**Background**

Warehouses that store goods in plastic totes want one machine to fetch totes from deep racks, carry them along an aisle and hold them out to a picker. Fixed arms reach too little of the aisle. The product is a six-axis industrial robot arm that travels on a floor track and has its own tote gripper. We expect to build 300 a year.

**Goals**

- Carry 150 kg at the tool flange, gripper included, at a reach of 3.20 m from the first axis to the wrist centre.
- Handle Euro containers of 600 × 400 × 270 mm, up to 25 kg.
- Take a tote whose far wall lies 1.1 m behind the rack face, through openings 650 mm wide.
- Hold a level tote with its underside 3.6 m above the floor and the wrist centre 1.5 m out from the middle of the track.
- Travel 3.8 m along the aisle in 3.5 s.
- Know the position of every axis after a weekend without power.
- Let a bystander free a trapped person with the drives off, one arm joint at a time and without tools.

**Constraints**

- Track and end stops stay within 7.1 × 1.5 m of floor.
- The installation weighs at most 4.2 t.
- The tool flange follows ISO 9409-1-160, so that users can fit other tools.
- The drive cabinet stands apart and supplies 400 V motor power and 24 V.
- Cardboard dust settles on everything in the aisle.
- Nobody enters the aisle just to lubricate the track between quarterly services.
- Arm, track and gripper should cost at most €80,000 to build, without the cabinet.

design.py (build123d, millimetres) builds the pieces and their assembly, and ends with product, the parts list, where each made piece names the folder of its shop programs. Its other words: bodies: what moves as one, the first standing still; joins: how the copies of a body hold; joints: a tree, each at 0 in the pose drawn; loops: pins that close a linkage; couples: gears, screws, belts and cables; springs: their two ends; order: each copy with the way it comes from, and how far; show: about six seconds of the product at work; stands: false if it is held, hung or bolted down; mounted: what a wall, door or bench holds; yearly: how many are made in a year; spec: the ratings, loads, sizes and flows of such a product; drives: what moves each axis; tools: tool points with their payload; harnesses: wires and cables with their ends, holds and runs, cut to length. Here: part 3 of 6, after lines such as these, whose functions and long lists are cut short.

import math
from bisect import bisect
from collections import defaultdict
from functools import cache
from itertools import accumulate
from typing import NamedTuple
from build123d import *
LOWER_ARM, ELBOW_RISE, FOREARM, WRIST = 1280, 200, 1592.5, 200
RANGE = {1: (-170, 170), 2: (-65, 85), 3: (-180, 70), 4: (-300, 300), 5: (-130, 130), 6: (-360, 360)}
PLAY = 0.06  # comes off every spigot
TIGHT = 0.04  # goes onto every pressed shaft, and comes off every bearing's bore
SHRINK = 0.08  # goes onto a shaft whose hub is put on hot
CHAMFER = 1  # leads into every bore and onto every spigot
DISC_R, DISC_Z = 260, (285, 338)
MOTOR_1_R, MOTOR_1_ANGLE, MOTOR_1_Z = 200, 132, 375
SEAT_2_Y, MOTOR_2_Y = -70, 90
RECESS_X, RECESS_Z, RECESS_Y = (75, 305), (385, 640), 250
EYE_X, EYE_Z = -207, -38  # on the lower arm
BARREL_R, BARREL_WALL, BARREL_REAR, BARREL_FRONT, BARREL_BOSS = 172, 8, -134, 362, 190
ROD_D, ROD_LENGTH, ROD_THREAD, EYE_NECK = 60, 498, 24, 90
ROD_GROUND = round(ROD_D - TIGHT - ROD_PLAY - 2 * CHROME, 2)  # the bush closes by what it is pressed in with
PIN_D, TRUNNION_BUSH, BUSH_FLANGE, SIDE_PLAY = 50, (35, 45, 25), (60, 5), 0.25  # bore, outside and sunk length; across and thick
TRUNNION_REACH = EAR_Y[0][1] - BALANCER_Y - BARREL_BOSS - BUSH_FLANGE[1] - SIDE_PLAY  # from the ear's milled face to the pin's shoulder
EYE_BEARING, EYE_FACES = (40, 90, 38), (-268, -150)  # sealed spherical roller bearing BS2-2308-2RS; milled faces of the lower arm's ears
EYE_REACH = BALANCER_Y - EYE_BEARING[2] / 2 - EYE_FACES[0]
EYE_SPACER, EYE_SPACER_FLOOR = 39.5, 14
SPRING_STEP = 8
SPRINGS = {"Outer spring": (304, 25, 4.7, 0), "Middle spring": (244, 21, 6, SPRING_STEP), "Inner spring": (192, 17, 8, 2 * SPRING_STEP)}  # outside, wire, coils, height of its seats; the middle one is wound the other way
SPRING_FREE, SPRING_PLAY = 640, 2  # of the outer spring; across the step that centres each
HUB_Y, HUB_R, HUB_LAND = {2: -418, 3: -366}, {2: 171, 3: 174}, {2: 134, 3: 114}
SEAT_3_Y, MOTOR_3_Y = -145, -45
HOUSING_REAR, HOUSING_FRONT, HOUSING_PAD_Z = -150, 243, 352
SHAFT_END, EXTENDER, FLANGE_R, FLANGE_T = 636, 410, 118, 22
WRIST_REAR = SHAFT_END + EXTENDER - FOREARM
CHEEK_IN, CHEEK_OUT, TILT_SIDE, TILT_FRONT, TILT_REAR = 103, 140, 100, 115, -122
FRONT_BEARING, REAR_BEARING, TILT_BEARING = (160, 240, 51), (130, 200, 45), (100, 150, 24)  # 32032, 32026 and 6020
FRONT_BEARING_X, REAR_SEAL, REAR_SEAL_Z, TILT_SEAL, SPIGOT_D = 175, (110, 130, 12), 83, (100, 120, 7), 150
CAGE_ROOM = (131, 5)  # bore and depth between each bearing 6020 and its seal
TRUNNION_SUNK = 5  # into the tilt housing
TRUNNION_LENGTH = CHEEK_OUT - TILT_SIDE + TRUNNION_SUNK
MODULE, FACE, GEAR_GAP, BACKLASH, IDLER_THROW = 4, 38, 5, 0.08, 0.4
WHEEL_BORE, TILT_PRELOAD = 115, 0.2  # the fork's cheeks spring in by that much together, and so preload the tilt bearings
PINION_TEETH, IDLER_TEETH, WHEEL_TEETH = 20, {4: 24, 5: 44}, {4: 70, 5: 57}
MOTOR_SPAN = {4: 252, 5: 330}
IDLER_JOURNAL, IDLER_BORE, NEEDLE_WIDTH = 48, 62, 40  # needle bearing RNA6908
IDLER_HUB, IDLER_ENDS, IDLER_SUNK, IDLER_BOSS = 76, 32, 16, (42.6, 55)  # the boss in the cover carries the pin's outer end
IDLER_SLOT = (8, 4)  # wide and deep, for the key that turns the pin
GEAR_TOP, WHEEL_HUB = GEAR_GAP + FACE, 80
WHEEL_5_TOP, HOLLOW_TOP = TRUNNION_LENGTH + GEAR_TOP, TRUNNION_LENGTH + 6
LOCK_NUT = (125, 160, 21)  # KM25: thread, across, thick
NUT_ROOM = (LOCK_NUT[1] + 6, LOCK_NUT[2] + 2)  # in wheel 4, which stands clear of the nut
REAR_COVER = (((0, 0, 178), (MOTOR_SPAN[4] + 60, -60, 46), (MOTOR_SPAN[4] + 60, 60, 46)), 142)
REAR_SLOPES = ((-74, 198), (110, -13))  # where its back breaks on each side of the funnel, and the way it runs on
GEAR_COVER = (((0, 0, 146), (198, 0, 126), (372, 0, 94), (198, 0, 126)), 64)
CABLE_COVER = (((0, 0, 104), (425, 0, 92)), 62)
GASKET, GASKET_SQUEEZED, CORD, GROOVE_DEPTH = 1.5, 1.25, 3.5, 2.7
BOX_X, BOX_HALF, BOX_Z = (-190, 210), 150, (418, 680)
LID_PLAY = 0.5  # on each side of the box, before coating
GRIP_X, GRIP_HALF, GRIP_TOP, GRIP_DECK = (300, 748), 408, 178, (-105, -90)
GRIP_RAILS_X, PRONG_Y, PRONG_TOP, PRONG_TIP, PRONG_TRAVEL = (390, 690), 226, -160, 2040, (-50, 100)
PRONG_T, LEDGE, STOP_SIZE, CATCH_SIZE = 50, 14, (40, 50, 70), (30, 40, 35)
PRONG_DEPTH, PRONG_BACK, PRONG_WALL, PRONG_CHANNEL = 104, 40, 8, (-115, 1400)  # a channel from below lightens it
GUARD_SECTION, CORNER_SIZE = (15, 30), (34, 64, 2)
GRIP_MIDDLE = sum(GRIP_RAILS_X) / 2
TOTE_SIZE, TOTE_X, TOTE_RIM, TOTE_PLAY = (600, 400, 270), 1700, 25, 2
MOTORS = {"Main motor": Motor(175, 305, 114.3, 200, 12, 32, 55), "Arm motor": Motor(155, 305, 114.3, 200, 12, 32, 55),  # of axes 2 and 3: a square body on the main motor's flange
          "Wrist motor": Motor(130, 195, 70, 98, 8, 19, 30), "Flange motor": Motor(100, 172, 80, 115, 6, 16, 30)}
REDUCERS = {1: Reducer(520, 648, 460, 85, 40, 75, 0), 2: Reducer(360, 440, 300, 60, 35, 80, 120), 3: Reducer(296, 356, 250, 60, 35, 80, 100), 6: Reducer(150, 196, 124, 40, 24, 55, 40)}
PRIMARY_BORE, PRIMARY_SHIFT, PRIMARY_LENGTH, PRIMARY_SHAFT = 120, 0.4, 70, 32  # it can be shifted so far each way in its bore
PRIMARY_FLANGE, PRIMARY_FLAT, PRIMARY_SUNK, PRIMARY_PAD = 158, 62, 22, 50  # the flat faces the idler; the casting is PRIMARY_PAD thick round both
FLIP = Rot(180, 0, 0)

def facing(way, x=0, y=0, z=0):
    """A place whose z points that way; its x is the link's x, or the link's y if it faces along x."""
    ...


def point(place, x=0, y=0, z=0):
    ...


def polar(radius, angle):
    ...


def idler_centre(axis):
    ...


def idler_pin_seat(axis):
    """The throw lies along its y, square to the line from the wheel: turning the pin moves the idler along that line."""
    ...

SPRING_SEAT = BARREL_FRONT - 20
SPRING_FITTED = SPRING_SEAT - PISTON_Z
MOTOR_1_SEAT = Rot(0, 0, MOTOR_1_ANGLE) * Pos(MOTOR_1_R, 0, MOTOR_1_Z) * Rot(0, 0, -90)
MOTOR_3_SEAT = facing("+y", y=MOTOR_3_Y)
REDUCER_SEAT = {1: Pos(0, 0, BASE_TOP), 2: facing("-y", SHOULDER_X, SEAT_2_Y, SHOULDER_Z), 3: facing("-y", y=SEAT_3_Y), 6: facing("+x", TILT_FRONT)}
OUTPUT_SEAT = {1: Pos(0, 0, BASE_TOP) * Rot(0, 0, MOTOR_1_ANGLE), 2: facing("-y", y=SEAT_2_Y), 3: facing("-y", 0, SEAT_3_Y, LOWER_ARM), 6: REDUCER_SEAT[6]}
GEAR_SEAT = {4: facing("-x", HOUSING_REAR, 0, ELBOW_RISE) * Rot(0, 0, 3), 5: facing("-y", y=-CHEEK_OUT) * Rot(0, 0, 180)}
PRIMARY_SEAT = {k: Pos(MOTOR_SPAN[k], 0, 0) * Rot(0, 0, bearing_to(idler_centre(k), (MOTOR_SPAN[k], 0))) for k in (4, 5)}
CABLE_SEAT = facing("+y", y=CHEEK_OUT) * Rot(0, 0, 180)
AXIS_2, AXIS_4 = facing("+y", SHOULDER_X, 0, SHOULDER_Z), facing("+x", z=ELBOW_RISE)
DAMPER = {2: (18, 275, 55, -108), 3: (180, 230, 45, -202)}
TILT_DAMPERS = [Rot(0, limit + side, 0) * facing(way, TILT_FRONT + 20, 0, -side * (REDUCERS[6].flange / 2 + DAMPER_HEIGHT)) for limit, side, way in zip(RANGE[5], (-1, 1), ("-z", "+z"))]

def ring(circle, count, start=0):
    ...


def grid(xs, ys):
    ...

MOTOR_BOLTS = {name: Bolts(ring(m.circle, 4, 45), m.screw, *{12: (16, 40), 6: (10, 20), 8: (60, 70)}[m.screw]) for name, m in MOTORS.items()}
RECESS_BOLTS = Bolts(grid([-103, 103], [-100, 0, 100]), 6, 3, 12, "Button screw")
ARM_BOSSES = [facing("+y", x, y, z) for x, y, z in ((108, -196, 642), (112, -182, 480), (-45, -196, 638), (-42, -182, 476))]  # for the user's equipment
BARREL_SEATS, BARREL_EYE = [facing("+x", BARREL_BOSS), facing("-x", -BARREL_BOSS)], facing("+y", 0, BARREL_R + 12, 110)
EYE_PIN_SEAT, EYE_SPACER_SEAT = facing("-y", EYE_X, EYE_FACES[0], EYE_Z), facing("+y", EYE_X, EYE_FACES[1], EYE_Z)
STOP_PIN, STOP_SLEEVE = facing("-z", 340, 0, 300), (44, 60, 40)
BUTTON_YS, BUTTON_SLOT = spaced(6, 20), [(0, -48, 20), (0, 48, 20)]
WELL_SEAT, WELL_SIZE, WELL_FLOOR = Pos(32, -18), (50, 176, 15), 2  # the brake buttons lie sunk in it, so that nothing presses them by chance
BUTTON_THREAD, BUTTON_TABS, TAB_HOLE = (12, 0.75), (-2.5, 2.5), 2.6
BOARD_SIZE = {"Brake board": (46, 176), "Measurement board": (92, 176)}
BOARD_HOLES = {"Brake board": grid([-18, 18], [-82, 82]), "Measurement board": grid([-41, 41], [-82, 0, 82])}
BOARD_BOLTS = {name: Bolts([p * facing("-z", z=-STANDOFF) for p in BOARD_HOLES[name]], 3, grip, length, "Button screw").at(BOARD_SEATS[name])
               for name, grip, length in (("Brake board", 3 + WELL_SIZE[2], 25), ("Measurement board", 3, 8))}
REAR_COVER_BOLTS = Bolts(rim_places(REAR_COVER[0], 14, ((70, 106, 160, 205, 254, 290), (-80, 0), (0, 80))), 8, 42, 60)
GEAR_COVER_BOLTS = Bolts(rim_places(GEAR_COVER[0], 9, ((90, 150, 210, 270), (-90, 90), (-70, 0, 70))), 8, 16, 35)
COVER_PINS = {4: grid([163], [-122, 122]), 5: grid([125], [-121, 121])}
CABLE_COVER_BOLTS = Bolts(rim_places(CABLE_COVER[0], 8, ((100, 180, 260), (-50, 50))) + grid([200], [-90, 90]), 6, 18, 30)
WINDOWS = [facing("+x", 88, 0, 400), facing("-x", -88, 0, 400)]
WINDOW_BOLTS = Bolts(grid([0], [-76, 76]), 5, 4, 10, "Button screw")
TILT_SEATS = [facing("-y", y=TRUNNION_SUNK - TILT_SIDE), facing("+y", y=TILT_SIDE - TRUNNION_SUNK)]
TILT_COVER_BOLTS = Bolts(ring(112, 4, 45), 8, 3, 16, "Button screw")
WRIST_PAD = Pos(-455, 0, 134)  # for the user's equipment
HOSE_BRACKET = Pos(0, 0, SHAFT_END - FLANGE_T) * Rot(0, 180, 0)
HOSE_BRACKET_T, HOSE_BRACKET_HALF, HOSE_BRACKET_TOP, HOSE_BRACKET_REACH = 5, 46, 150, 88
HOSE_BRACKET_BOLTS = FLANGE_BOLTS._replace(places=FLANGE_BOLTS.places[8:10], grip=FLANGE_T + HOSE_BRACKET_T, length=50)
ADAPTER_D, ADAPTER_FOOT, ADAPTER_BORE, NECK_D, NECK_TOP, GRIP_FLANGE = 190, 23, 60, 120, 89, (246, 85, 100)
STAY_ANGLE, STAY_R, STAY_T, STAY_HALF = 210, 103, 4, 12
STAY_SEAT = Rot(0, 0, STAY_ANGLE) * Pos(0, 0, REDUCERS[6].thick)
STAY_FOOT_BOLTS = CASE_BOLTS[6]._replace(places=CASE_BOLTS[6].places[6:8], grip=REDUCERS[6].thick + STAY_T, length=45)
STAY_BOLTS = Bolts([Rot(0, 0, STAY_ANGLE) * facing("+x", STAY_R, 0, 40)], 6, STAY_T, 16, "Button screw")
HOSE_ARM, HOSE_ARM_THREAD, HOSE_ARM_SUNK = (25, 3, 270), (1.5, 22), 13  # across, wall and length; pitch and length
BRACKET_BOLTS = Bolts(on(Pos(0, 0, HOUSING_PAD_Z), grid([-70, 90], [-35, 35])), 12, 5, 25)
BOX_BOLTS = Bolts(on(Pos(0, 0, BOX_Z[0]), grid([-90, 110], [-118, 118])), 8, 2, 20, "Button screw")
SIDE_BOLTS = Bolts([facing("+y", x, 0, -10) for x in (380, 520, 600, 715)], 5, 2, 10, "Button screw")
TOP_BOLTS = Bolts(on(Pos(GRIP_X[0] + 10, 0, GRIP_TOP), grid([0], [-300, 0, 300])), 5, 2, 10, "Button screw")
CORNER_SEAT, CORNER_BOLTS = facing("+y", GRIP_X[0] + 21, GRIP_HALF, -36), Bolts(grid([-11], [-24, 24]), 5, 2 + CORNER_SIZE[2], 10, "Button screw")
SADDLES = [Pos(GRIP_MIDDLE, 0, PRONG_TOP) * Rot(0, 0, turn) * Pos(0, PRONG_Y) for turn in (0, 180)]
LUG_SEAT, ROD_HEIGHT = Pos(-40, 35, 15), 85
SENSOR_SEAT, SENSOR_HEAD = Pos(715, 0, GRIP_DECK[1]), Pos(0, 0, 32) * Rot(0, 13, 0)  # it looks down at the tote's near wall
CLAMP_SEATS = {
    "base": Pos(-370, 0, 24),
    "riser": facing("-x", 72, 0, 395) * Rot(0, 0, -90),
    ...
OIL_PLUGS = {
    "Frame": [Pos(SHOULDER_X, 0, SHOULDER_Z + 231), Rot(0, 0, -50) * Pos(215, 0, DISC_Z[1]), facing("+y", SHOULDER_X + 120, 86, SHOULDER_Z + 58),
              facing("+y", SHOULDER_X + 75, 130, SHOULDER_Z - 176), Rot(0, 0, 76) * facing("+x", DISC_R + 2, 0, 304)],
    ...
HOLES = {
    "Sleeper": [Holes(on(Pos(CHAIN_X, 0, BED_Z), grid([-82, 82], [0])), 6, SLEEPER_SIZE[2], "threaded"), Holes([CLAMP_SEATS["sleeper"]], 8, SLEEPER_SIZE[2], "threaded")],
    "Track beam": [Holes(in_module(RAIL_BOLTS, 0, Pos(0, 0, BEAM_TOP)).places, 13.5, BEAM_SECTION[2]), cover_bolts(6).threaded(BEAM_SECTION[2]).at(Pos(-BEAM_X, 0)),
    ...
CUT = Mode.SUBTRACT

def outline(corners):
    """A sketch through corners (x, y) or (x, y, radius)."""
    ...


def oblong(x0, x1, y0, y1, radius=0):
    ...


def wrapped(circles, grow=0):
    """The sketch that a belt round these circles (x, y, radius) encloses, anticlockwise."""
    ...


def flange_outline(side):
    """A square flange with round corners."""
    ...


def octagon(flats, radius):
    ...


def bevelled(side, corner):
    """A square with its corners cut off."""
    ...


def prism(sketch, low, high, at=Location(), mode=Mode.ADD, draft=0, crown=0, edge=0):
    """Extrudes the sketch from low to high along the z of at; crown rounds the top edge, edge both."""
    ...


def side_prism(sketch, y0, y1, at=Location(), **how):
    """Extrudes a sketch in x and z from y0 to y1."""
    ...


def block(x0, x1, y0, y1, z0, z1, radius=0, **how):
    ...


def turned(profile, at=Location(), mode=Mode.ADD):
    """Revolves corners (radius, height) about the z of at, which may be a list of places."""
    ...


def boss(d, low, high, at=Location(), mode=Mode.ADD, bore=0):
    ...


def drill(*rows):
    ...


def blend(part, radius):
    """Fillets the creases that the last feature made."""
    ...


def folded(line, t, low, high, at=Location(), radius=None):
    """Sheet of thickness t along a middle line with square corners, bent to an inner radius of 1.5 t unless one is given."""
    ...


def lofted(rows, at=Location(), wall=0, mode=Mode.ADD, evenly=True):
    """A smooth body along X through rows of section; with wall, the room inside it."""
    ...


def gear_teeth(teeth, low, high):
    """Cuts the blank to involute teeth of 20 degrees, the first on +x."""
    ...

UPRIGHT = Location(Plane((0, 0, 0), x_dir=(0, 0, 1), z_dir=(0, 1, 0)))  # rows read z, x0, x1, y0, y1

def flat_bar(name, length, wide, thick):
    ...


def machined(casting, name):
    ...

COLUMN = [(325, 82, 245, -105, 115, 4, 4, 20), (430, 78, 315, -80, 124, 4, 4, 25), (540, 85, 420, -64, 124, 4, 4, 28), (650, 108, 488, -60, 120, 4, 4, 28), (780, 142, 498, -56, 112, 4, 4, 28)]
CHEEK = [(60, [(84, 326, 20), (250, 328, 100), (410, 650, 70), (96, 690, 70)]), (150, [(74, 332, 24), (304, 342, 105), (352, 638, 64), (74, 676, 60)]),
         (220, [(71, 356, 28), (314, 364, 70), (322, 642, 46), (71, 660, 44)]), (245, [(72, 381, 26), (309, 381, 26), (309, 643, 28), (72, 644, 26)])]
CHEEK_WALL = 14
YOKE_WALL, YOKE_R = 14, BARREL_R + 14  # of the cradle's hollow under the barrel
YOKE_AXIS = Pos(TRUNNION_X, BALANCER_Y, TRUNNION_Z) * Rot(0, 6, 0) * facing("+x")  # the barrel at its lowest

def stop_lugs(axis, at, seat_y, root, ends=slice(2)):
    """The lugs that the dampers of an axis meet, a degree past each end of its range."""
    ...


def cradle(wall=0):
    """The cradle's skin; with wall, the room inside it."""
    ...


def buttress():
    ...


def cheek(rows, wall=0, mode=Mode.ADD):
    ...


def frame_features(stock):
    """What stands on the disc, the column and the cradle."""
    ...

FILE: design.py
def frame_casting(stock=0):
    s, motor = stock, MOTORS["Main motor"]
    pilot, bore = motor.pilot / 2 - s, REDUCERS[2].body / 2 - s
    (x0, x1), (z0, z1) = RECESS_X, RECESS_Z
    with BuildPart() as part:
        lofted(COLUMN, UPRIGHT)
        turned([(0, DISC_Z[0]), (DISC_R, DISC_Z[0], 5), (DISC_R - 2, DISC_Z[1], 12), (0, DISC_Z[1])])
        blend(part, 8)
        add(cradle())
        add(buttress())
        cheek(CHEEK)
        side_prism(oblong(x0, x1, z0, z1, 22), RECESS_Y - 10, RECESS_Y + s)  # recess for the boards
        with BuildPart(mode=Mode.PRIVATE) as room:
            lofted(COLUMN, UPRIGHT, 12)
            split(bisect_by=Plane.XY.offset(DISC_Z[1]))
            cheek([(CHEEK[0][0] + CHEEK_WALL, CHEEK[0][1]), *CHEEK[1:3]], CHEEK_WALL)
            boss(352, 60, 149, AXIS_2, CUT)  # the wall that shuts the recess off from motor 2's pocket
        add(room.part, mode=CUT)
        side_prism(oblong(x0 + 22, x1 - 22, z0 + 16, z1 - 16, 14), 200, RECESS_Y + 5, mode=CUT)
        boss(2 * YOKE_R, -40, 420, YOKE_AXIS, CUT)
        add(cradle(YOKE_WALL), mode=CUT)
        add(frame_features(s))
        turned([(0, -80), (bore, -80), (bore, -38), (186, -38), (192, -30), (212, -26), (204, 40), (181, 104), (170, 104), (162, 66), (pilot, 66), (pilot, MOTOR_2_Y + s), (122, MOTOR_2_Y + s), (122, 86), (150, 86, 8), (160, 135), (0, 135)], AXIS_2, CUT)
        turned([(0, 270), (230 - s, 270), (230 - s, 290 - s), (154, 290 - s), (150, 322), (86, 322), (84, 290 - s), (70, 290 - s), (70, 480), (0, 480)], mode=CUT)
        prism(flange_outline(motor.side + 18), -4, 80, MOTOR_1_SEAT, CUT)
        prism(flange_outline(motor.side + 5), -35, s, MOTOR_1_SEAT)
        turned([(0, -90), (28, -90), (28, -16), (60, -16), (60, -8), (pilot, -8), (pilot, 5), (0, 5)], MOTOR_1_SEAT, CUT)
        block(140, 180, -12, 12, 280, 318, at=Rot(0, 0, MOTOR_1_ANGLE), mode=CUT)  # oil and air pass from the input gear to the ring pocket and its level plug
        prism(wrapped([(35, 500, 38), (35, 550, 38)]), 60, 125, facing("+x"), CUT)  # the cables' way into the recess
    return part.part


def make_frame():
    return machined(frame_casting(), "Frame")


def make_recess_cover():
    with BuildPart() as part:
        block(-113, 113, -125, 125, 0, 3, 20)
        prism(wrapped(BUTTON_SLOT), 0, 3, WELL_SEAT, CUT)  # slot over the brake buttons
        drill(RECESS_BOLTS.clear(), *(bolts.clear() for bolts in BOARD_BOLTS.values()), *HOLES["Recess cover"])
    return part.part


def make_button_well():
    wide, high, thick = WELL_SIZE
    with BuildPart() as part:
        block(-wide / 2, wide / 2, -high / 2, high / 2, -thick, 0)
        prism(wrapped(BUTTON_SLOT), WELL_FLOOR - thick, 0, mode=CUT)
        drill(*HOLES["Button well"])
    return part.part


def bare_board(name):
    wide, high = BOARD_SIZE[name]
    with BuildPart() as part:
        block(-wide / 2, wide / 2, -high / 2, high / 2, 0, 1.6)
        boss(3.2, 0, 1.6, BOARD_HOLES[name], CUT)
    return part.part


def make_brake_board():
    with BuildPart() as part:
        add(bare_board("Brake board"))
        boss(TAB_HOLE, 0, 1.6, grid(BUTTON_TABS, BUTTON_YS), CUT)
    return part.part


def make_measurement_board():
    return bare_board("Measurement board")


# ---------------------------------------------------------------- lower arm

SHANK = [(0, -158, 164, -404, -174, 7, 3.5, -262), (170, -122, 228, -412, -172, 7, 3.5, -262), (330, -104, 234, -412, -176, 7, 3.2, -262), (620, -118, 202, -398, -196, 7, 3.2, -272),
         (980, -152, 172, -378, -232, 7, 3.2, -290), (LOWER_ARM, -162, 162, -358, -240, 7, 3.5, -292)]
ARM_WINDOWS = [(50, 562), (28, 805)]
HUB_BULKHEAD, HUB_WINDOW = 334, [(-38, -313, 32), (38, -313, 32)]  # the upper hub's wall runs on across the shank, and the harness passes a round-ended window in it

def lower_arm_casting(stock=0):
    s, eye = stock, Pos(EYE_X, 0, EYE_Z)
    with BuildPart() as part:
        lofted(SHANK, UPRIGHT)
        for axis, radius in HUB_R.items():
            rim, seat = SEAT_2_Y - HUB_Y[2] if axis == 2 else SEAT_3_Y - HUB_Y[3], REDUCERS[axis].carrier / 2
            turned([(0, 80 - s), (seat, 80 - s), (seat, 86), (radius, 88, 10), (radius - 4, rim, 10), (0, rim)], OUTPUT_SEAT[axis])
            blend(part, 10)
            angle, reach, half, y = DAMPER[axis]
            side_prism(oblong(-half, half, reach - 34, reach + 34, 10), -250, y + 22, Pos(0, 0, LOWER_ARM * (axis == 3)) * Rot(0, angle, 0), edge=4)
        blend(part, 10)
        side_prism(oblong(-82, 82, 232, 335, 22), -200, -140, Rot(0, DAMPER[2][0], 0), edge=14)
        side_prism(wrapped([(EYE_X, EYE_Z, 50), (-100, -70, 60), (-100, 45, 60)]), -265, -153, edge=6)  # ears for the balancer's eye
        boss(86, -118 - s, s, EYE_PIN_SEAT)
        for seat in (*ARM_BOSSES, facing("+y", 110, -170, 380), facing("+y", 0, -210, 1000)):
            turned([(0, -45), (20, -45), (13, 0, 3), (0, 0)], seat)
            blend(part, 8)
        with BuildPart(mode=Mode.PRIVATE) as room:
            lofted(SHANK, UPRIGHT, 9.5)
            block(-300, 300, -500, 0, 110, LOWER_ARM - 110, mode=Mode.INTERSECT)
            boss(34, -50, 0, [CLAMP_SEATS["arm low"], CLAMP_SEATS["arm high"]], CUT)
            boss(28, -34, 0, ARM_BOSSES, CUT)
            boss(320, 60, 110, OUTPUT_SEAT[2], CUT)
            boss(HUB_BULKHEAD, 60, 240, OUTPUT_SEAT[3], CUT)
        add(room.part, mode=CUT)
        prism(wrapped(HUB_WINDOW), LOWER_ARM - HUB_R[3], LOWER_ARM, mode=CUT)
        for axis in (2, 3):
            spigot = REDUCERS[axis].spigot / 2 - s
            turned([(0, 70), (spigot, 70), (spigot, 110), (151, 110), (154, 360), (0, 360)], OUTPUT_SEAT[axis], CUT)
            boss(2 * HUB_LAND[axis], 110, 114 + s, OUTPUT_SEAT[axis], bore=2 * spigot)
        side_prism(outline([(-90, -150), (76, -150), (52, -55), (66, -25), (66, 25), (50, 52), (34, 70), (34, 150), (-90, 150)]), -226, -168, eye * Rot(0, -10, 0), mode=CUT)
        boss(90, s, 200, EYE_PIN_SEAT, CUT)
        for x, z in ARM_WINDOWS:
            side_prism(wrapped([(x, z - 9, 36), (x, z + 9, 36)]), -270, -150, mode=CUT)
    return part.part


def make_lower_arm():
    return machined(lower_arm_casting(), "Lower arm")


# ---------------------------------------------------------------- balancer

# On the piston and in the barrel, a step centres each spring by its bore and carries the next one
SPRING_STEPS = [(outside - 2 * wire - SPRING_PLAY, seat, seat + SPRING_STEP) for outside, wire, _, seat in SPRINGS.values()]


def end_outline(grow=0):
    """The barrel's rear flange: round, with four lobes for the screws."""
    return wrapped([(*polar(52, a), 146) for a in (0, 90, 180, 270)], grow)


def balancer_housing_casting(stock=0):
    s, inner = stock, BARREL_R - BARREL_WALL
    *steps, (spigot, low, high) = SPRING_STEPS
    seats = [(d / 2, SPRING_SEAT - z) for d, *ends in steps for z in ends]
    with BuildPart() as part:
        turned([(0, BARREL_REAR + 5), (BARREL_R, BARREL_REAR + 5), (BARREL_R, BARREL_FRONT - 4, 24), (96, BARREL_FRONT - 4), (96, BARREL_FRONT + s), (0, BARREL_FRONT + s)])
        turned([(0, -45), (62, -45), (48, -2, 5), (33, -2), (33, s), (0, s)], BARREL_SEATS)
        blend(part, 10)
        turned([(0, -20), (22, -20), (16, 0, 3), (0, 0)], BARREL_EYE)  # lifting boss
        blend(part, 6)
        prism(end_outline(), BARREL_REAR - s, BARREL_REAR + 32)
        blend(part, 3)
        turned([(0, BARREL_REAR - 5), (inner, BARREL_REAR - 5), (inner, 300), (155, 327), (155, SPRING_SEAT), *seats, (60 - s, seats[-1][1]), (60 - s, 370), (0, 370)], mode=CUT)
        boss(12, SPRING_SEAT - high, SPRING_SEAT - low, ring(spigot - 12, 8))  # lugs that centre the inner spring
    return part.part


def make_balancer_housing():
    return machined(balancer_housing_casting(), "Balancer housing")


def make_balancer_end():
    with BuildPart() as part:
        prism(end_outline(), 0, 12)
        boss(130, 0, 12, mode=CUT)
        drill(*HOLES["Balancer end"])
    return part.part


EYE_OUTLINE = [(-EYE_NECK, -30), (-62, -30, 14), (-35, -60, 40), (60, -60, 59), (60, 60, 59), (-35, 60, 40), (-62, 30, 14), (-EYE_NECK, 30)]


def make_rod_eye():
    with BuildPart() as part:
        prism(outline(EYE_OUTLINE), -24, 24)
        boss(EYE_BEARING[1] - TIGHT, -EYE_BEARING[2] / 2, 24, mode=CUT)
        boss(80, -24, 0, mode=CUT)
    return machined(part.part, "Rod eye")


def coil(name):
    outside, wire, _, seat = SPRINGS[name]
    with BuildPart() as part:
        boss(outside, 0, SPRING_FITTED - 2 * seat, bore=outside - 2 * wire)
    return part.part


def make_outer_spring():
    return coil("Outer spring")


def make_middle_spring():
    return coil("Middle spring")


def make_inner_spring():
    return coil("Inner spring")


# ---------------------------------------------------------------- turned pieces: lengths (diameter, from, to) outside, and inside


def tip(teeth):
    return MODULE * (teeth + 2)


TURNED = {
    "Pedestal boss": ([(62.5, -12, 0), (95, 0, 20)], []),
    "Stop pin": ([(40 - PLAY, -40, 0), (STOP_SLEEVE[0], 0, 42)], []),
    "Trunnion pin": ([(TRUNNION_BUSH[0] - PLAY, -TRUNNION_REACH - 30, -TRUNNION_REACH), (PIN_D - PLAY, -TRUNNION_REACH, 0), (90, 0, 5)], []),
    "Eye pin": ([(EYE_BEARING[0] - 0.02, -114, -EYE_REACH), (PIN_D - PLAY, -EYE_REACH, 0), (84, 0, 5)], []),
    "Eye spacer": ([(PIN_D - PLAY, 0, EYE_SPACER)], [(EYE_BEARING[0], 0, EYE_SPACER - EYE_SPACER_FLOOR)]),
    "Pull rod": ([(ROD_GROUND, 0, ROD_LENGTH), (ROD_THREAD, ROD_LENGTH, ROD_LENGTH + 28)], []),
    "Piston": ([(296, -16, 0), *SPRING_STEPS], [(ROD_D, 0, SPRING_STEPS[-1][2])]),
    "Rod guide": ([(92, -190, -50), (120 - PLAY, -50, 0), (186, 0, 16)], [(66, -190, -53), (70, -53, 16)]),
    "Balancer cap": ([(192, 0, 5), (150, 5, 16)], [(124, 0, 10)]),
    "Idler pin": ([(IDLER_ENDS - PLAY / 2, 1 - IDLER_SUNK, 0), (IDLER_JOURNAL + 3 * IDLER_THROW, 0, GEAR_TOP + 0.3), (IDLER_ENDS - PLAY, GEAR_TOP + 0.3, IDLER_BOSS[1])], []),
    "Pinion": ([(tip(PINION_TEETH), GEAR_GAP, GEAR_TOP)], [(PRIMARY_SHAFT, GEAR_GAP, GEAR_TOP)]),
    "Idler 4": ([(IDLER_HUB, 0.1, GEAR_GAP), (tip(IDLER_TEETH[4]), GEAR_GAP, GEAR_TOP)], [(IDLER_BORE, 0.1, GEAR_TOP)]),
    "Idler 5": ([(IDLER_HUB, 0.1, GEAR_GAP), (tip(IDLER_TEETH[5]), GEAR_GAP, GEAR_TOP)], [(IDLER_BORE, 0.1, GEAR_TOP)]),
    "Wheel 4": ([(tip(WHEEL_TEETH[4]), GEAR_GAP, GEAR_TOP), (155, GEAR_TOP, WHEEL_HUB)], [(NUT_ROOM[0], GEAR_GAP, NUT_ROOM[1]), (WHEEL_BORE, NUT_ROOM[1], WHEEL_HUB)]),
    "Wheel 5": ([(100 - PLAY, 0, 6), (100 + TIGHT, 6, TRUNNION_LENGTH), (114, TRUNNION_LENGTH, WHEEL_5_TOP - FACE), (tip(WHEEL_TEETH[5]), WHEEL_5_TOP - FACE, WHEEL_5_TOP)], []),
    "Hollow trunnion": ([(100 - PLAY, 0, 6), (100 + TIGHT, 6, TRUNNION_LENGTH + 1), (114, TRUNNION_LENGTH + 1, HOLLOW_TOP)], [(52, 0, HOLLOW_TOP)]),
    "Tool disc": ([(124, 0, 8), (200, 8, 30)], [(40, 0, 22), (100, 22, 30)]),
    "Tool adapter": ([(100 - PLAY, -6, 0), (ADAPTER_D, 0, ADAPTER_FOOT), (NECK_D - PLAY, ADAPTER_FOOT, NECK_TOP)], [(ADAPTER_BORE, -6, NECK_TOP)]),
    "Gripper flange": ([GRIP_FLANGE], [(NECK_D, GRIP_FLANGE[1], NECK_TOP), (ADAPTER_BORE, NECK_TOP, GRIP_FLANGE[2])]),
}


def stepped(lengths, outward):
    """The corners (radius, height) along these lengths, with a lead-in chamfer on each edge that stands out."""
    corners = []
    for k, (d, low, high) in enumerate(lengths):
        r = d / 2
        free = [not 0 <= j < len(lengths) or outward * (d - lengths[j][0]) > 3 * CHAMFER for j in (k - 1, k + 1)]
        ramp = CHAMFER if k and round(d) == round(lengths[k - 1][0]) else 0  # two fits of one size meet in a taper
        corners += [(r - outward * CHAMFER, low), (r, low + CHAMFER)] if free[0] else [(r, low + ramp)]
        corners += [(r, high - CHAMFER), (r - outward * CHAMFER, high)] if free[1] else [(r, high)]
    return corners


def lathe_profiles(name):
    """The outside and the inside of a turned piece; a blind bore has a square floor."""
    outside, inside = TURNED[name]
    bore = stepped(inside, -1)
    if inside and inside[0][1] > outside[0][1]:
        bore[:2] = [(inside[0][0] / 2, inside[0][1])]
    if inside and inside[-1][2] < outside[-1][2]:
        bore[-2:] = [(inside[-1][0] / 2, inside[-1][2])]
    return stepped(outside, 1), bore


def lathe_piece(name, teeth=0, keyway=None):
    with BuildPart() as part:
        for corners, mode in zip(lathe_profiles(name), (Mode.ADD, CUT)):
            if corners:
                turned([(0, corners[0][1]), *corners, (0, corners[-1][1])], mode=mode)
        if teeth:
            gear_teeth(teeth, -1, 100)
        if keyway:
            block(0, keyway[1], -keyway[0] / 2, keyway[0] / 2, -1, 100, at=[Rot(0, 0, turn) for turn in keyway[2]], mode=CUT)
        drill(*HOLES.get(name, []))
    return part.part


KEYWAYS = {"Pinion": (10, 19.3, [0]), "Wheel 4": (20, WHEEL_BORE / 2 + 4.9, [0, 180])}  # width, reach and angles, for keys to DIN 6885


def make_pedestal_boss():
    return lathe_piece("Pedestal boss")


def make_stop_pin():
    return lathe_piece("Stop pin")


def make_trunnion_pin():
    return lathe_piece("Trunnion pin")


def make_eye_pin():
    return lathe_piece("Eye pin")


def make_eye_spacer():
    return lathe_piece("Eye spacer")


def make_pull_rod():
    return lathe_piece("Pull rod")


def make_piston():
    return lathe_piece("Piston")


def make_rod_guide():
    return lathe_piece("Rod guide")


def make_balancer_cap():
    return lathe_piece("Balancer cap")


def make_idler_pin():
    (_, low, high), (wide, deep) = TURNED["Idler pin"][0][1], IDLER_SLOT
    with BuildPart() as part:
        add(lathe_piece("Idler pin"))
        boss(IDLER_BORE, low, high, Pos(0, IDLER_THROW), CUT, IDLER_JOURNAL)  # the journal is ground off centre
        block(-wide / 2, wide / 2, -IDLER_ENDS, IDLER_ENDS, IDLER_BOSS[1] - deep, IDLER_BOSS[1], mode=CUT)  # it points along the throw
    return part.part


def make_hollow_trunnion():
    return lathe_piece("Hollow trunnion")


def make_tool_disc():
    return lathe_piece("Tool disc")


def make_tool_adapter():
    return lathe_piece("Tool adapter")


def make_gripper_flange():
    return lathe_piece("Gripper flange")


def make_hose_arm():
    d, wall, length = HOSE_ARM
    with BuildPart() as part:
        boss(d, 0, length, bore=d - 2 * wall)
    return part.part


def make_stator_strap():
    t, leg = STAY_T, STAY_R + STAY_T / 2
    tip = STAY_BOLTS.clear().at(STAY_SEAT.inverse() * Pos(0, 0, WRIST - TILT_FRONT))
    with BuildPart() as part:
        block(64, STAY_R - 7, -31, 31, 0, t, 4)
        folded([(90, t / 2), (leg, t / 2), (leg, tip.places[0].position.Z + STAY_HALF)], t, -STAY_HALF, STAY_HALF, facing("-y"))
        boss(REDUCERS[6].body + 3, 0, t, mode=CUT)
        drill(STAY_FOOT_BOLTS.clear().at(STAY_SEAT.inverse()), tip)
    return part.part


def make_pinion():
    return lathe_piece("Pinion", PINION_TEETH, KEYWAYS["Pinion"])


def make_idler_4():
    return lathe_piece("Idler 4", IDLER_TEETH[4])


def make_idler_5():
    return lathe_piece("Idler 5", IDLER_TEETH[5])


def make_wheel_4():
    return lathe_piece("Wheel 4", WHEEL_TEETH[4], KEYWAYS["Wheel 4"])


def make_wheel_5():
    return lathe_piece("Wheel 5", WHEEL_TEETH[5])


# ---------------------------------------------------------------- upper arm

TUBE = [(-135, -136, 136, 90, 346, 2.8, 2, ELBOW_RISE), (-70, -132, 127, 96, 346, 2.8, 2, ELBOW_RISE), (100, -132, 127, 96, 345, 2.7, 2, ELBOW_RISE), (175, -134, 134, 72, 334, 2, 2, ELBOW_RISE)]
# The housing's side runs on from the rear cover as a cowl over motor 4, open to the front and below
COWL = [(-128, 40, 350, 94, 284, 6, 6, 188), (-60, 40, 342, 102, 274, 6, 6, 188), (40, 40, 336, 104, 270, 6, 6, 188), (112, 40, 334, 104, 268, 6, 6, 188)]
COWL_WALL = 6
TUBE_ROOM = [(-85, -115, 112, 110, 326, 2.8, 2, ELBOW_RISE), (60, -116, 113, 110, 326, 2.7, 2, ELBOW_RISE), (145, -112, 112, 100, 320, 2.2, 2, ELBOW_RISE)]


def primary_outline(grow=0):
    """The flange of a primary reducer: round, with one flat."""
    with BuildSketch() as sketch:
        Circle(PRIMARY_FLANGE / 2 + grow)
        split(bisect_by=Plane.YZ.offset(-PRIMARY_FLAT - grow))
        fillet(sketch.vertices().group_by(Axis.X)[0], 12)
    return sketch.sketch


def gear_train_seats(axis, stock):
    """A pad behind the gear face, with the pocket and bore of the primary reducer and the blind seat of the idler pin."""
    face, primary = GEAR_SEAT[axis], GEAR_SEAT[axis] * PRIMARY_SEAT[axis]
    prism(wrapped([(*idler_centre(axis), 22), (MOTOR_SPAN[axis], 0, 84)]), -PRIMARY_PAD, -20, face, edge=4)
    prism(primary_outline(1 - stock), stock - PRIMARY_SUNK, 10, primary, CUT)
    boss(PRIMARY_BORE - 2 * stock, -PRIMARY_PAD - 1, 0, primary, CUT)
    if not stock:
        boss(IDLER_ENDS, -IDLER_SUNK, 0, face * idler_pin_seat(axis), CUT)


def arm_housing_casting(stock=0):
    s, motor = stock, MOTORS["Main motor"]
    axis_3, bore, pilot = facing("+y"), REDUCERS[3].body / 2 - s, motor.pilot / 2 - s
    front, rear, shoulder = (FRONT_BEARING[1] - TIGHT) / 2 - s, (REAR_BEARING[1] - TIGHT) / 2 - s, HOUSING_REAR + REAR_BEARING[2]
    with BuildPart() as part:
        lofted(COWL)
        lofted([*COWL[:-1], (COWL[-1][0] + 2, *COWL[-1][1:])], Pos(2, 0), COWL_WALL, CUT)
        prism(outline([(0, 60), (360, 60), (360, 126), (296, 126), (296, 150), (0, 150)]), -140, 130, facing("+x"), CUT)  # it is open toward motor 3
        lofted(TUBE)
        lofted(TUBE_ROOM, mode=CUT)
        turned([(0, 150), (128, 150), (141, 165, 10), (141, HOUSING_FRONT - 8), (136, HOUSING_FRONT - 3), (136, HOUSING_FRONT + s), (0, HOUSING_FRONT + s)], AXIS_4)
        boss(236, -140, -92, AXIS_4)
        turned([(0, SEAT_3_Y - s), (180, SEAT_3_Y - s), (180, -88, 30), (135, MOTOR_3_Y - 5, 20), (0, MOTOR_3_Y - 5)], axis_3)
        prism(flange_outline(motor.side + 3), -15, s, MOTOR_3_SEAT)
        stop_lugs(3, Location(), SEAT_3_Y, 110)
        boss(34, -30, 0, OIL_PLUGS["Arm housing"])
        boss(34, -38, 0, BRACKET_BOLTS.places)
        boss(26, -30, 0, [CLAMP_SEATS[seat] for seat in ("elbow", "nose", "belly")])
        prism(wrapped(REAR_COVER[0], 4.5), -4, 60, GEAR_SEAT[4], CUT)
        prism(wrapped(REAR_COVER[0]), -32, s, GEAR_SEAT[4])
        boss(364, s, 45, REDUCER_SEAT[3], CUT)
        turned([(0, -160), (bore, -160), (bore, -82 - s), (125, -82 - s), (125, -80), (112, -69), (pilot, -69), (pilot, -30), (0, -30)], axis_3, CUT)
        turned([(0, -160), (rear, -160), (rear, shoulder - s), (90, shoulder - s), (90, shoulder + 9), (84, -80), (84, 120), (107, 160), (107, FRONT_BEARING_X + s), (front, FRONT_BEARING_X + s), (front, 260), (0, 260)], AXIS_4, CUT)
        gear_train_seats(4, s)
    return part.part


def make_arm_housing():
    return machined(arm_housing_casting(), "Arm housing")


def dish(cover, room, bolts, stock, draft, crown, flute):
    """A cast cover: a drafted, crowned shell with a flute for each screw."""
    circles, height = cover
    with BuildPart() as part:
        loft([wrapped(circles), Pos(0, 0, height) * wrapped(circles, -height * math.tan(math.radians(draft)))], ruled=True)
        fillet(part.faces().sort_by(Axis.Z)[-1].edges(), crown)
        if stock:
            prism(wrapped(circles), -stock, 0)
        prism(wrapped(room), -5, min(height - 10, 56), mode=CUT, crown=4)
        boss(flute, bolts.grip, height + 1, bolts.places, CUT)
    return part.part


REAR_WALL = 28
REAR_ROOM = tuple((x, y, r - REAR_WALL) for x, y, r in REAR_COVER[0])
GEAR_ROOM = tuple((x, y, r - 24) for x, y, r in GEAR_COVER[0])
CABLE_ROOM = tuple((x, y, r - 21) for x, y, r in CABLE_COVER[0])
REAR_POST = wrapped([(*idler_centre(4), 22), (182, 108, 12)])  # webbed to the wall


def idler_boss(axis, stock):
    """It carries the pin's outer end, and its face keeps the idler in place."""
    face, floor = IDLER_BOSS
    boss(IDLER_HUB + 2, face - stock, floor + 2, idler_pin_seat(axis))
    if not stock:
        boss(IDLER_ENDS, face, floor, idler_pin_seat(axis), CUT)


def sloped(grow, low, high, crown):
    """The rear cover's skin, outside or inside: drafted walls under a back that falls away from the funnel."""
    breaks = [(x, high, 100) for x, _ in REAR_SLOPES]
    left, right = (tuple(Vector(x, high) + Vector(polar(300, angle)))[:2] for x, angle in REAR_SLOPES)
    with BuildPart() as part:
        loft([Pos(0, 0, z) * wrapped(REAR_COVER[0], grow - z * math.tan(math.radians(1))) for z in (low, high + 5)], ruled=True)
        side_prism(outline([left, *breaks, right, (right[0], high + 9), (left[0], high + 9)]), -200, 200, mode=CUT)
        fillet([edge for edge in part.edges() if edge.bounding_box().min.Z > 50 and any(abs(face.normal_at().Z) < 0.1 and edge in face.edges() for face in part.faces())], crown)
    return part.part


def rear_cover_casting(stock=0):
    height, seat = REAR_COVER[1], REAR_SEAL[1] / 2 - stock
    floor = REAR_SEAL_Z + REAR_SEAL[2] - stock
    with BuildPart() as part:
        add(sloped(0, 0, height, 30))
        if stock:
            prism(wrapped(REAR_COVER[0]), -stock, 0)
        with BuildPart(mode=Mode.PRIVATE) as room:
            add(sloped(-REAR_WALL, -5, height - 10, 10))
            boss(152, REAR_SEAL_Z, height, mode=CUT)
            prism(REAR_POST, IDLER_BOSS[0] + 3, height, mode=CUT)
        add(room.part, mode=CUT)
        idler_boss(4, stock)
        turned([(0, 70), (seat, 70), (seat, floor), (57, floor), (57, 103), (46, 103), (46, 122, 12), (70, height), (70, height + 5), (0, height + 5)], mode=CUT)  # the cables' funnel
    return part.part


def gear_cover_casting(stock=0):
    with BuildPart() as part:
        add(dish(GEAR_COVER, GEAR_ROOM, GEAR_COVER_BOLTS, stock, 10, 20, 18))
        idler_boss(5, stock)
    return part.part


def cable_cover_casting(stock=0):
    return dish(CABLE_COVER, CABLE_ROOM, CABLE_COVER_BOLTS, stock, 9, 20, 15)


def gasket(outside, inside, bolts, pins=()):
    with BuildPart() as part:
        prism(outside - inside, 0, GASKET)
        drill(bolts.clear())
        for pin in pins:
            boss(10.5, 0, GASKET, pin, CUT)
    return part.part


def make_rear_gasket():
    return gasket(wrapped(REAR_COVER[0]), wrapped(REAR_COVER[0], -24), REAR_COVER_BOLTS, COVER_PINS[4])


def make_gear_gasket():
    return gasket(wrapped(GEAR_COVER[0]), wrapped(GEAR_ROOM), GEAR_COVER_BOLTS, COVER_PINS[5])


def make_cable_gasket():
    return gasket(wrapped(CABLE_COVER[0]), wrapped(CABLE_ROOM), CABLE_COVER_BOLTS)


def make_recess_gasket():
    return gasket(oblong(-113, 113, -125, 125, 20), oblong(-93, 93, -112, 112, 14), RECESS_BOLTS)


def make_rear_cover():
    return machined(rear_cover_casting(), "Rear cover")


def make_gear_cover():
    return machined(gear_cover_casting(), "Gear cover")


def make_cable_cover():
    return machined(cable_cover_casting(), "Cable cover")


# Seal land, gear seat, thread M125 x 2, rear bearing seat (a light fit, so that the nut can drive the cone), waist, front bearing seat, seal land
WHEEL_SEAT = (HOUSING_REAR - WHEEL_HUB, HOUSING_REAR - NUT_ROOM[1])
SHAFT_SEATS = [(110, -250, WHEEL_SEAT[0]), (WHEEL_BORE + SHRINK, *WHEEL_SEAT), (LOCK_NUT[0], WHEEL_SEAT[1], -145), (130 + TIGHT / 2, -145, -100), (134, -100, 170), (160 + TIGHT, 170, 226), (190, 226, 250)]
KEY_SIZE, KEY_Z, KEY_FLOOR = (20, 12, 50), sum(WHEEL_SEAT) / 2, WHEEL_BORE / 2 - 7.5
KEY_SEATS = [facing("+x", KEY_FLOOR, 0, KEY_Z), facing("-x", -KEY_FLOOR, 0, KEY_Z)]


def forearm_shaft_casting(stock=0):
    s = stock
    seats = [(r + s, z - s) for r, z in stepped(SHAFT_SEATS, 1)[:-2]]
    with BuildPart() as part:
        turned([(42, -250 - s), *seats, (95 + s, 250), (99, 250), (97, 520, 200), (90, 575), (90, SHAFT_END - FLANGE_T), (FLANGE_R, SHAFT_END - FLANGE_T), (FLANGE_R, SHAFT_END + s),
                (SPIGOT_D / 2 + CHAMFER - s, SHAFT_END + s), (SPIGOT_D / 2 - s, SHAFT_END - CHAMFER + s), (SPIGOT_D / 2 - s, SHAFT_END - 8 + s), (68, SHAFT_END - 8 + s), (68, 622), (78, 600), (80, 570), (84, 520), (84, 275), (82, 242), (67, 228), (66, 192), (55, 172), (55, -95), (42, -150)])
        for window in WINDOWS:
            prism(oblong(-48, 48, -88, 88, 38), -15, 0, window)
            prism(oblong(-60, 60, -92, 92, 30), 0, 20, window, CUT)
            prism(oblong(-34, 34, -64, 64, 28), -40, 1, window, CUT)
    return part.part


def key_outline():
    wide, _, long = KEY_SIZE
    return wrapped([(0, (wide - long) / 2, wide / 2), (0, (long - wide) / 2, wide / 2)])


def make_forearm_shaft():
    with BuildPart() as part:
        add(forearm_shaft_casting())
        prism(key_outline(), 0, 20, KEY_SEATS, CUT)
        drill(*HOLES["Forearm shaft"])
    return part.part


def make_hose_bracket():
    t, top = HOSE_BRACKET_T, HOSE_BRACKET_TOP - HOSE_BRACKET_T / 2
    with BuildPart() as part:
        folded([(84, t / 2), (top, t / 2), (top, -HOSE_BRACKET_REACH)], t, -HOSE_BRACKET_HALF, HOSE_BRACKET_HALF, facing("+x"))
        boss(184, 0, t, mode=CUT)  # it straddles the tube
        drill(HOSE_BRACKET_BOLTS.clear().at(HOSE_BRACKET.inverse() * Pos(0, 0, SHAFT_END)), *HOLES["Hose bracket"])
    return part.part


def make_window_cover():
    with BuildPart() as part:
        block(-47, 47, -87, 87, 0, 4, 37)
        drill(WINDOW_BOLTS.clear())
    return part.part


WASHER_SEAT = (92, 5)  # the back of the extender's front flange is turned in to this radius, by a groove so wide


def extender_casting(stock=0):
    s, spigot, back = stock, (SPIGOT_D - PLAY) / 2 + stock, EXTENDER - FLANGE_T
    end = [(66, -6 - s), (spigot - CHAMFER, -6 - s), (spigot, CHAMFER - 6 - s), (spigot, -s), (FLANGE_R, -s)]
    tube = [(FLANGE_R, FLANGE_T), (90, FLANGE_T, 4), (93, 70), (93, EXTENDER - 70), (90, back - 3, 4), (FLANGE_R, back - 3)]
    with BuildPart() as part:
        turned([(83, 70), (78, 24), (66, 8), *end, *tube, *[(r, EXTENDER - z) for r, z in end[::-1]], (66, EXTENDER - 25), (77, EXTENDER - 70)])  # the wall thickens toward its feeder
        if not stock:
            boss(2 * FLANGE_R + 2, back - WASHER_SEAT[1], back, mode=CUT, bore=2 * WASHER_SEAT[0])
    return part.part


def make_extender():
    return machined(extender_casting(), "Extender")


WRIST_BODY = [(WRIST_REAR + 15, -112, 112, -112, 112, 2, 2, 0), (-470, -129, 129, -118, 118, 2.8, 2.8, 0), (-380, -131, 131, -124, 124, 3.6, 3.6, 0), (-260, -131, 131, -122, 122, 4, 4, 0), (-130, -128, 128, -100, 100, 4, 4, 0)]
SWING_R = 232  # room for the tool disc


def wrist_fork_casting(stock=0):
    s, shoulder = stock, stock - TILT_BEARING[2]
    race, cage, seal = (d / 2 - s for d in (TILT_BEARING[1] - TIGHT, CAGE_ROOM[0], TILT_SEAL[1]))
    with BuildPart() as part:
        lofted(WRIST_BODY)
        boss(2 * FLANGE_R, -s, 36, facing("+x", WRIST_REAR))
        block(-60, 60, -45, 45, -32, 0, 16, at=WRIST_PAD, crown=6)
        boss(2 * SWING_R, -CHEEK_IN, CHEEK_IN, facing("+y"), CUT)
        boss(196, WRIST - 20, GRIP_X[0], [Rot(0, limit + side, 0) * facing("+x") for limit, side in zip(RANGE[5], (-1, 1))], CUT)  # room for the tool adapter at the dampers
        low, high = (tuple(point(seat, 70))[::2] for seat in TILT_DAMPERS[::-1])
        tips = [tuple(point(seat, -22))[::2] for seat in TILT_DAMPERS[::-1]]
        side_prism(outline([low, *tips, high, (-SWING_R - 6, 40), (-SWING_R - 6, -40)]), -20, 20)  # horn for the dampers
        for cover, seat in ((GEAR_COVER, GEAR_SEAT[5]), (CABLE_COVER, CABLE_SEAT)):
            prism(wrapped(cover[0]), -s, CHEEK_OUT - CHEEK_IN, seat * FLIP, crown=6)
        with BuildPart(mode=Mode.PRIVATE) as room:
            lofted(WRIST_BODY, wall=14)
            block(WRIST_REAR + 38, -SWING_R - 14, -CHEEK_IN, CHEEK_IN, -150, 150, mode=Mode.INTERSECT)
        add(room.part, mode=CUT)
        prism(outline([(252, -68, 12), (495, -68, 64), (495, 68, 64), (252, 68, 12)]), -60, 5, CABLE_SEAT, CUT)  # motor 5 goes in here
        turned([(0, -5), (SPIGOT_D / 2 - s, -5), (SPIGOT_D / 2 - s, 8 - s), (66, 8 - s), (66, 45), (0, 45)], facing("+x", WRIST_REAR), CUT)
        turned([(0, -45), (seal, -45), (seal, shoulder - CAGE_ROOM[1]), (cage, shoulder - CAGE_ROOM[1]), (cage, shoulder), (race, shoulder), (race, 5), (0, 5)], [GEAR_SEAT[5], CABLE_SEAT], CUT)
        gear_train_seats(5, s)
    return part.part


def make_wrist_fork():
    return machined(wrist_fork_casting(), "Wrist fork")


def tilt_housing_casting(stock=0):
    s, bore = stock, REDUCERS[6].body / 2 - stock
    with BuildPart() as part:
        turned([(0, TILT_REAR), (78, TILT_REAR, 8), (85, 60, 30), (98, 88, 8), (98, TILT_FRONT + s), (0, TILT_FRONT + s)], facing("+x"))
        turned([(0, -55), (66, -55), (60, 2), (60, TRUNNION_SUNK + s), (50 - s, TRUNNION_SUNK + s), (50 - s, s), (0, s)], TILT_SEATS)
        blend(part, 6)
        turned([(0, TILT_REAR - 5), (42, TILT_REAR - 5), (42, TILT_REAR + 14), (68, TILT_REAR + 14, 4), (71, 72 + s), (bore, 72 + s), (bore, 125), (0, 125)], facing("+x"), CUT)
        boss(52, -45, 10, TILT_SEATS[1], CUT)
    return part.part


def make_tilt_housing():
    return machined(tilt_housing_casting(), "Tilt housing")


def make_tilt_cover():
    with BuildPart() as part:
        boss(138, 0, 3)
        drill(TILT_COVER_BOLTS.clear())
    return part.part


# ---------------------------------------------------------------- elbow box

HOSE_OUT, LINE_IN = Pos(-70, 500), Pos(90, 480)  # on the box's front wall

def make_box_bracket():
    low, high = HOUSING_PAD_Z + 2.5, BOX_Z[0] - 2.5
    with BuildPart() as part:
        folded([(-140, high), (-80, high), (-80, low), (80, low), (80, high), (140, high)], 5, -112, 132, facing("+x"))
        drill(BRACKET_BOLTS.clear(), *HOLES["Box bracket"])
    return part.part


def make_box_body():
    y = BOX_HALF - 1
    with BuildPart() as part:
        folded([(-y, BOX_Z[1] - 20), (-y, BOX_Z[0] + 1), (y, BOX_Z[0] + 1), (y, BOX_Z[1] - 20)], 2, BOX_X[0] + 2, BOX_X[1] - 2, facing("+x"))
        drill(BOX_BOLTS.clear(), *HOLES["Box body"])
    return part.part


def make_box_rear():
    with BuildPart() as part:
        block(-BOX_HALF, BOX_HALF, *BOX_Z, 0, 2, 5)
    return part.part


def make_box_front():
    with BuildPart() as part:
        add(make_box_rear())
        boss(50.5, 0, 2, HOSE_OUT, CUT)
        boss(20.5, 0, 2, LINE_IN, CUT)
    return part.part


def make_box_lid():
    y, z = BOX_HALF + LID_PLAY + 1, BOX_Z[1] + 1
    with BuildPart() as part:
        folded([(-y, z - 38), (-y, z), (y, z), (y, z - 38)], 2, BOX_X[0], BOX_X[1], facing("+x"))
        folded([(BOX_X[0] - 5, z - 22), (BOX_X[0] - 5, z), (BOX_X[1] + 5, z), (BOX_X[1] + 5, z - 22)], 2, 4 - BOX_HALF, BOX_HALF - 4, facing("-y"))
        drill(*HOLES["Box lid"])
    return part.part


# ---------------------------------------------------------------- gripper


def make_gripper_back():
    with BuildPart() as part:
        block(-GRIP_HALF, GRIP_HALF, -130, GRIP_TOP, GRIP_X[0], GRIP_X[0] + 20, 5, at=facing("+x"))
        boss(170, 0, 20, facing("+x", GRIP_X[0]), CUT)
        drill(*HOLES["Gripper back"])
    return part.part


def make_gripper_deck():
    with BuildPart() as part:
        block(GRIP_X[0] + 20, GRIP_X[1], -GRIP_HALF, GRIP_HALF, *GRIP_DECK)
        for saddle in SADDLES:
            block(-24, 24, PRONG_TRAVEL[0] - 12, PRONG_TRAVEL[1] + 24, 0, 80, 4, at=saddle * LUG_SEAT, mode=CUT)
        drill(*HOLES["Gripper deck"])
    return part.part


def make_gripper_cheek():
    x0, x1, z = GRIP_X[0] + 20, GRIP_X[1] - 8, GRIP_DECK[1]
    with BuildPart() as part:
        side_prism(outline([(x0, z), (x1, z), (x1, 0, 15), (x0 + 50, 168, 15), (x0, 168)]), -7.5, 7.5)
        drill(*HOLES["Gripper cheek"])
    return part.part


def make_gripper_hood():
    y, z, low = GRIP_HALF + 1, GRIP_TOP + 1, GRIP_DECK[1] + 8
    with BuildPart() as part:
        folded([(-y, low), (-y, z), (y, z), (y, low)], 2, GRIP_X[0], GRIP_X[1] - 3, facing("+x"))
        folded([(GRIP_X[1] - 30, z), (GRIP_X[1] + 2, z), (GRIP_X[1] + 2, low)], 2, 4 - GRIP_HALF, GRIP_HALF - 4, facing("-y"))
        boss(5.5, -GRIP_HALF - 5, GRIP_HALF + 5, SIDE_BOLTS.places, CUT)
        boss(20, -5, 5, facing("+x", *point(SENSOR_SEAT * SENSOR_HEAD, 36)), CUT)
        drill(TOP_BOLTS.clear(), CORNER_BOLTS.clear().at(CORNER_SEAT))
    return part.part


def make_corner_plate():
    wide, high, thick = CORNER_SIZE
    with BuildPart() as part:  # it clamps the hood's corner to the back plate
        block(-wide / 2, wide / 2, -high / 2, high / 2, 0, thick, 3)
        drill(CORNER_BOLTS.clear(thick))
    return part.part


def make_rail_guard():
    wide, high = GUARD_SECTION
    with BuildPart() as part:  # it closes the rails' ends
        block(GRIP_X[0] + 20, GRIP_X[1], -wide / 2, wide / 2, GRIP_DECK[0] - high, GRIP_DECK[0])
        drill(*HOLES["Rail guard"])
    return part.part


def make_saddle():
    with BuildPart() as part:
        block(-190, 190, -45, 55, 0, 15, 8)
        drill(*HOLES["Saddle"])
    return part.part


# A 25 kg tote at 3.5 g, the peak of axis 1, bends one prong 8 mm aside at the tote's front; the far rim lies 13 on its ledge, so the controller holds the tote to 1 g
PRONG_OUTLINE = [(-150, -PRONG_DEPTH, 10), (450, -PRONG_DEPTH), (PRONG_TIP - GRIP_MIDDLE, -48, 10), (PRONG_TIP - GRIP_MIDDLE, 0, 6), (-150, 0)]


def make_prong():
    with BuildPart() as part:
        side_prism(outline(PRONG_OUTLINE), -PRONG_T / 2, PRONG_T / 2)
        prism(wrapped([(x, 0, PRONG_T / 2 - PRONG_WALL) for x in PRONG_CHANNEL]), -PRONG_DEPTH, -PRONG_BACK, mode=CUT)
        drill(*HOLES["Prong"])
    return part.part


def make_ledge():
    return flat_bar("Ledge", TOTE_SIZE[0], LEDGE, -LEDGE)


def make_tote_stop():
    return flat_bar("Tote stop", *STOP_SIZE[:2], -STOP_SIZE[2])


def make_tote_catch():
    return flat_bar("Tote catch", *CATCH_SIZE[:2], -CATCH_SIZE[2])


def make_drive_lug():
    with BuildPart() as part:
        block(-20, 20, -10, 10, 0, ROD_HEIGHT + 18)
        drill(*HOLES["Drive lug"])
    return part.part


# ---------------------------------------------------------------- bought: motors, with the flange on z = 0 and the shaft toward -z

MOTOR_SOCKETS = {**dict.fromkeys(("Main motor", "Arm motor"), [facing("+x", 96, 20, 272), facing("+x", 96, -20, 272)]), "Wrist motor": [Pos(0, 0, 195), Pos(0, -32, 195) * Rot(0, 0, 90)],
                 "Flange motor": [facing("+x", 52, 0, 66), facing("+x", 52, 0, 82)]}
O_RINGS = {"Main motor": 122, "Wrist motor": 76, "Flange motor": 88, **{f"Reducer {axis}": r.body + 3 for axis, r in REDUCERS.items()}}  # bores


def flange_of(motor):
    return "Main motor" if motor == "Arm motor" else motor


def o_ring_groove(unit):
    boss(O_RINGS[unit] + 2.5 * CORD, 0, GROOVE_DEPTH, mode=CUT, bore=O_RINGS[unit] - 1)


def motor_rooms(m):
    """Heights at which the front bearing, the winding, the rear bearing, the brake and the resolver end."""
    return [round(m.length * share) for share in (0.1, 0.6, 0.67, 0.82, 0.93)]


def make_motor_housing(name):
    m = MOTORS[name]
    front, winding, rear, _, end = motor_rooms(m)
    room, journal, cap = round(m.side * 0.43), m.shaft / 2 + 3.05, round(m.length * 0.8)
    with BuildPart() as part:
        if name == "Arm motor":
            prism(bevelled(m.side - 4, 8), 0, cap)
            block(-10, 20, -10, 20, 0, cap, 6, at=[Rot(0, 0, turn) * MOTOR_BOLTS[name].places[0] for turn in (0, 90, 180, 270)], mode=CUT)  # a key reaches the screws along the corners
            prism(bevelled(m.side, 28), cap, m.length, crown=3)
        else:
            prism(octagon(m.side - 4, 8), 0, cap)
            prism(octagon(m.side, 14), cap, m.length, crown=m.side / 20)
            for turn in (0, 90, 180, 270):
                for y in (-m.side / 8, m.side / 8):
                    block(m.side / 2 - 5, m.side, y - 2, y + 2, 25, cap * 0.42 if name == "Flange motor" else cap - 25, at=Rot(0, 0, turn), mode=CUT)
        boss(m.pilot - PLAY, -4, 0)
        if name == "Wrist motor":
            drill(MOTOR_BOLTS[name].tapped().at(FLIP))
        else:
            prism(flange_outline(MOTORS[flange_of(name)].side), 0, MOTOR_BOLTS[name].grip)
            drill(MOTOR_BOLTS[name].clear())
            boss(28, -22 if name == "Arm motor" else -12, 0, MOTOR_SOCKETS[name])
        o_ring_groove(flange_of(name))
        turned([(0, -5), (journal, -5), (journal, front), (room, front), (room, winding), (journal, winding), (journal, rear), (room, rear), (room, end), (0, end)], mode=CUT)
    return part.part
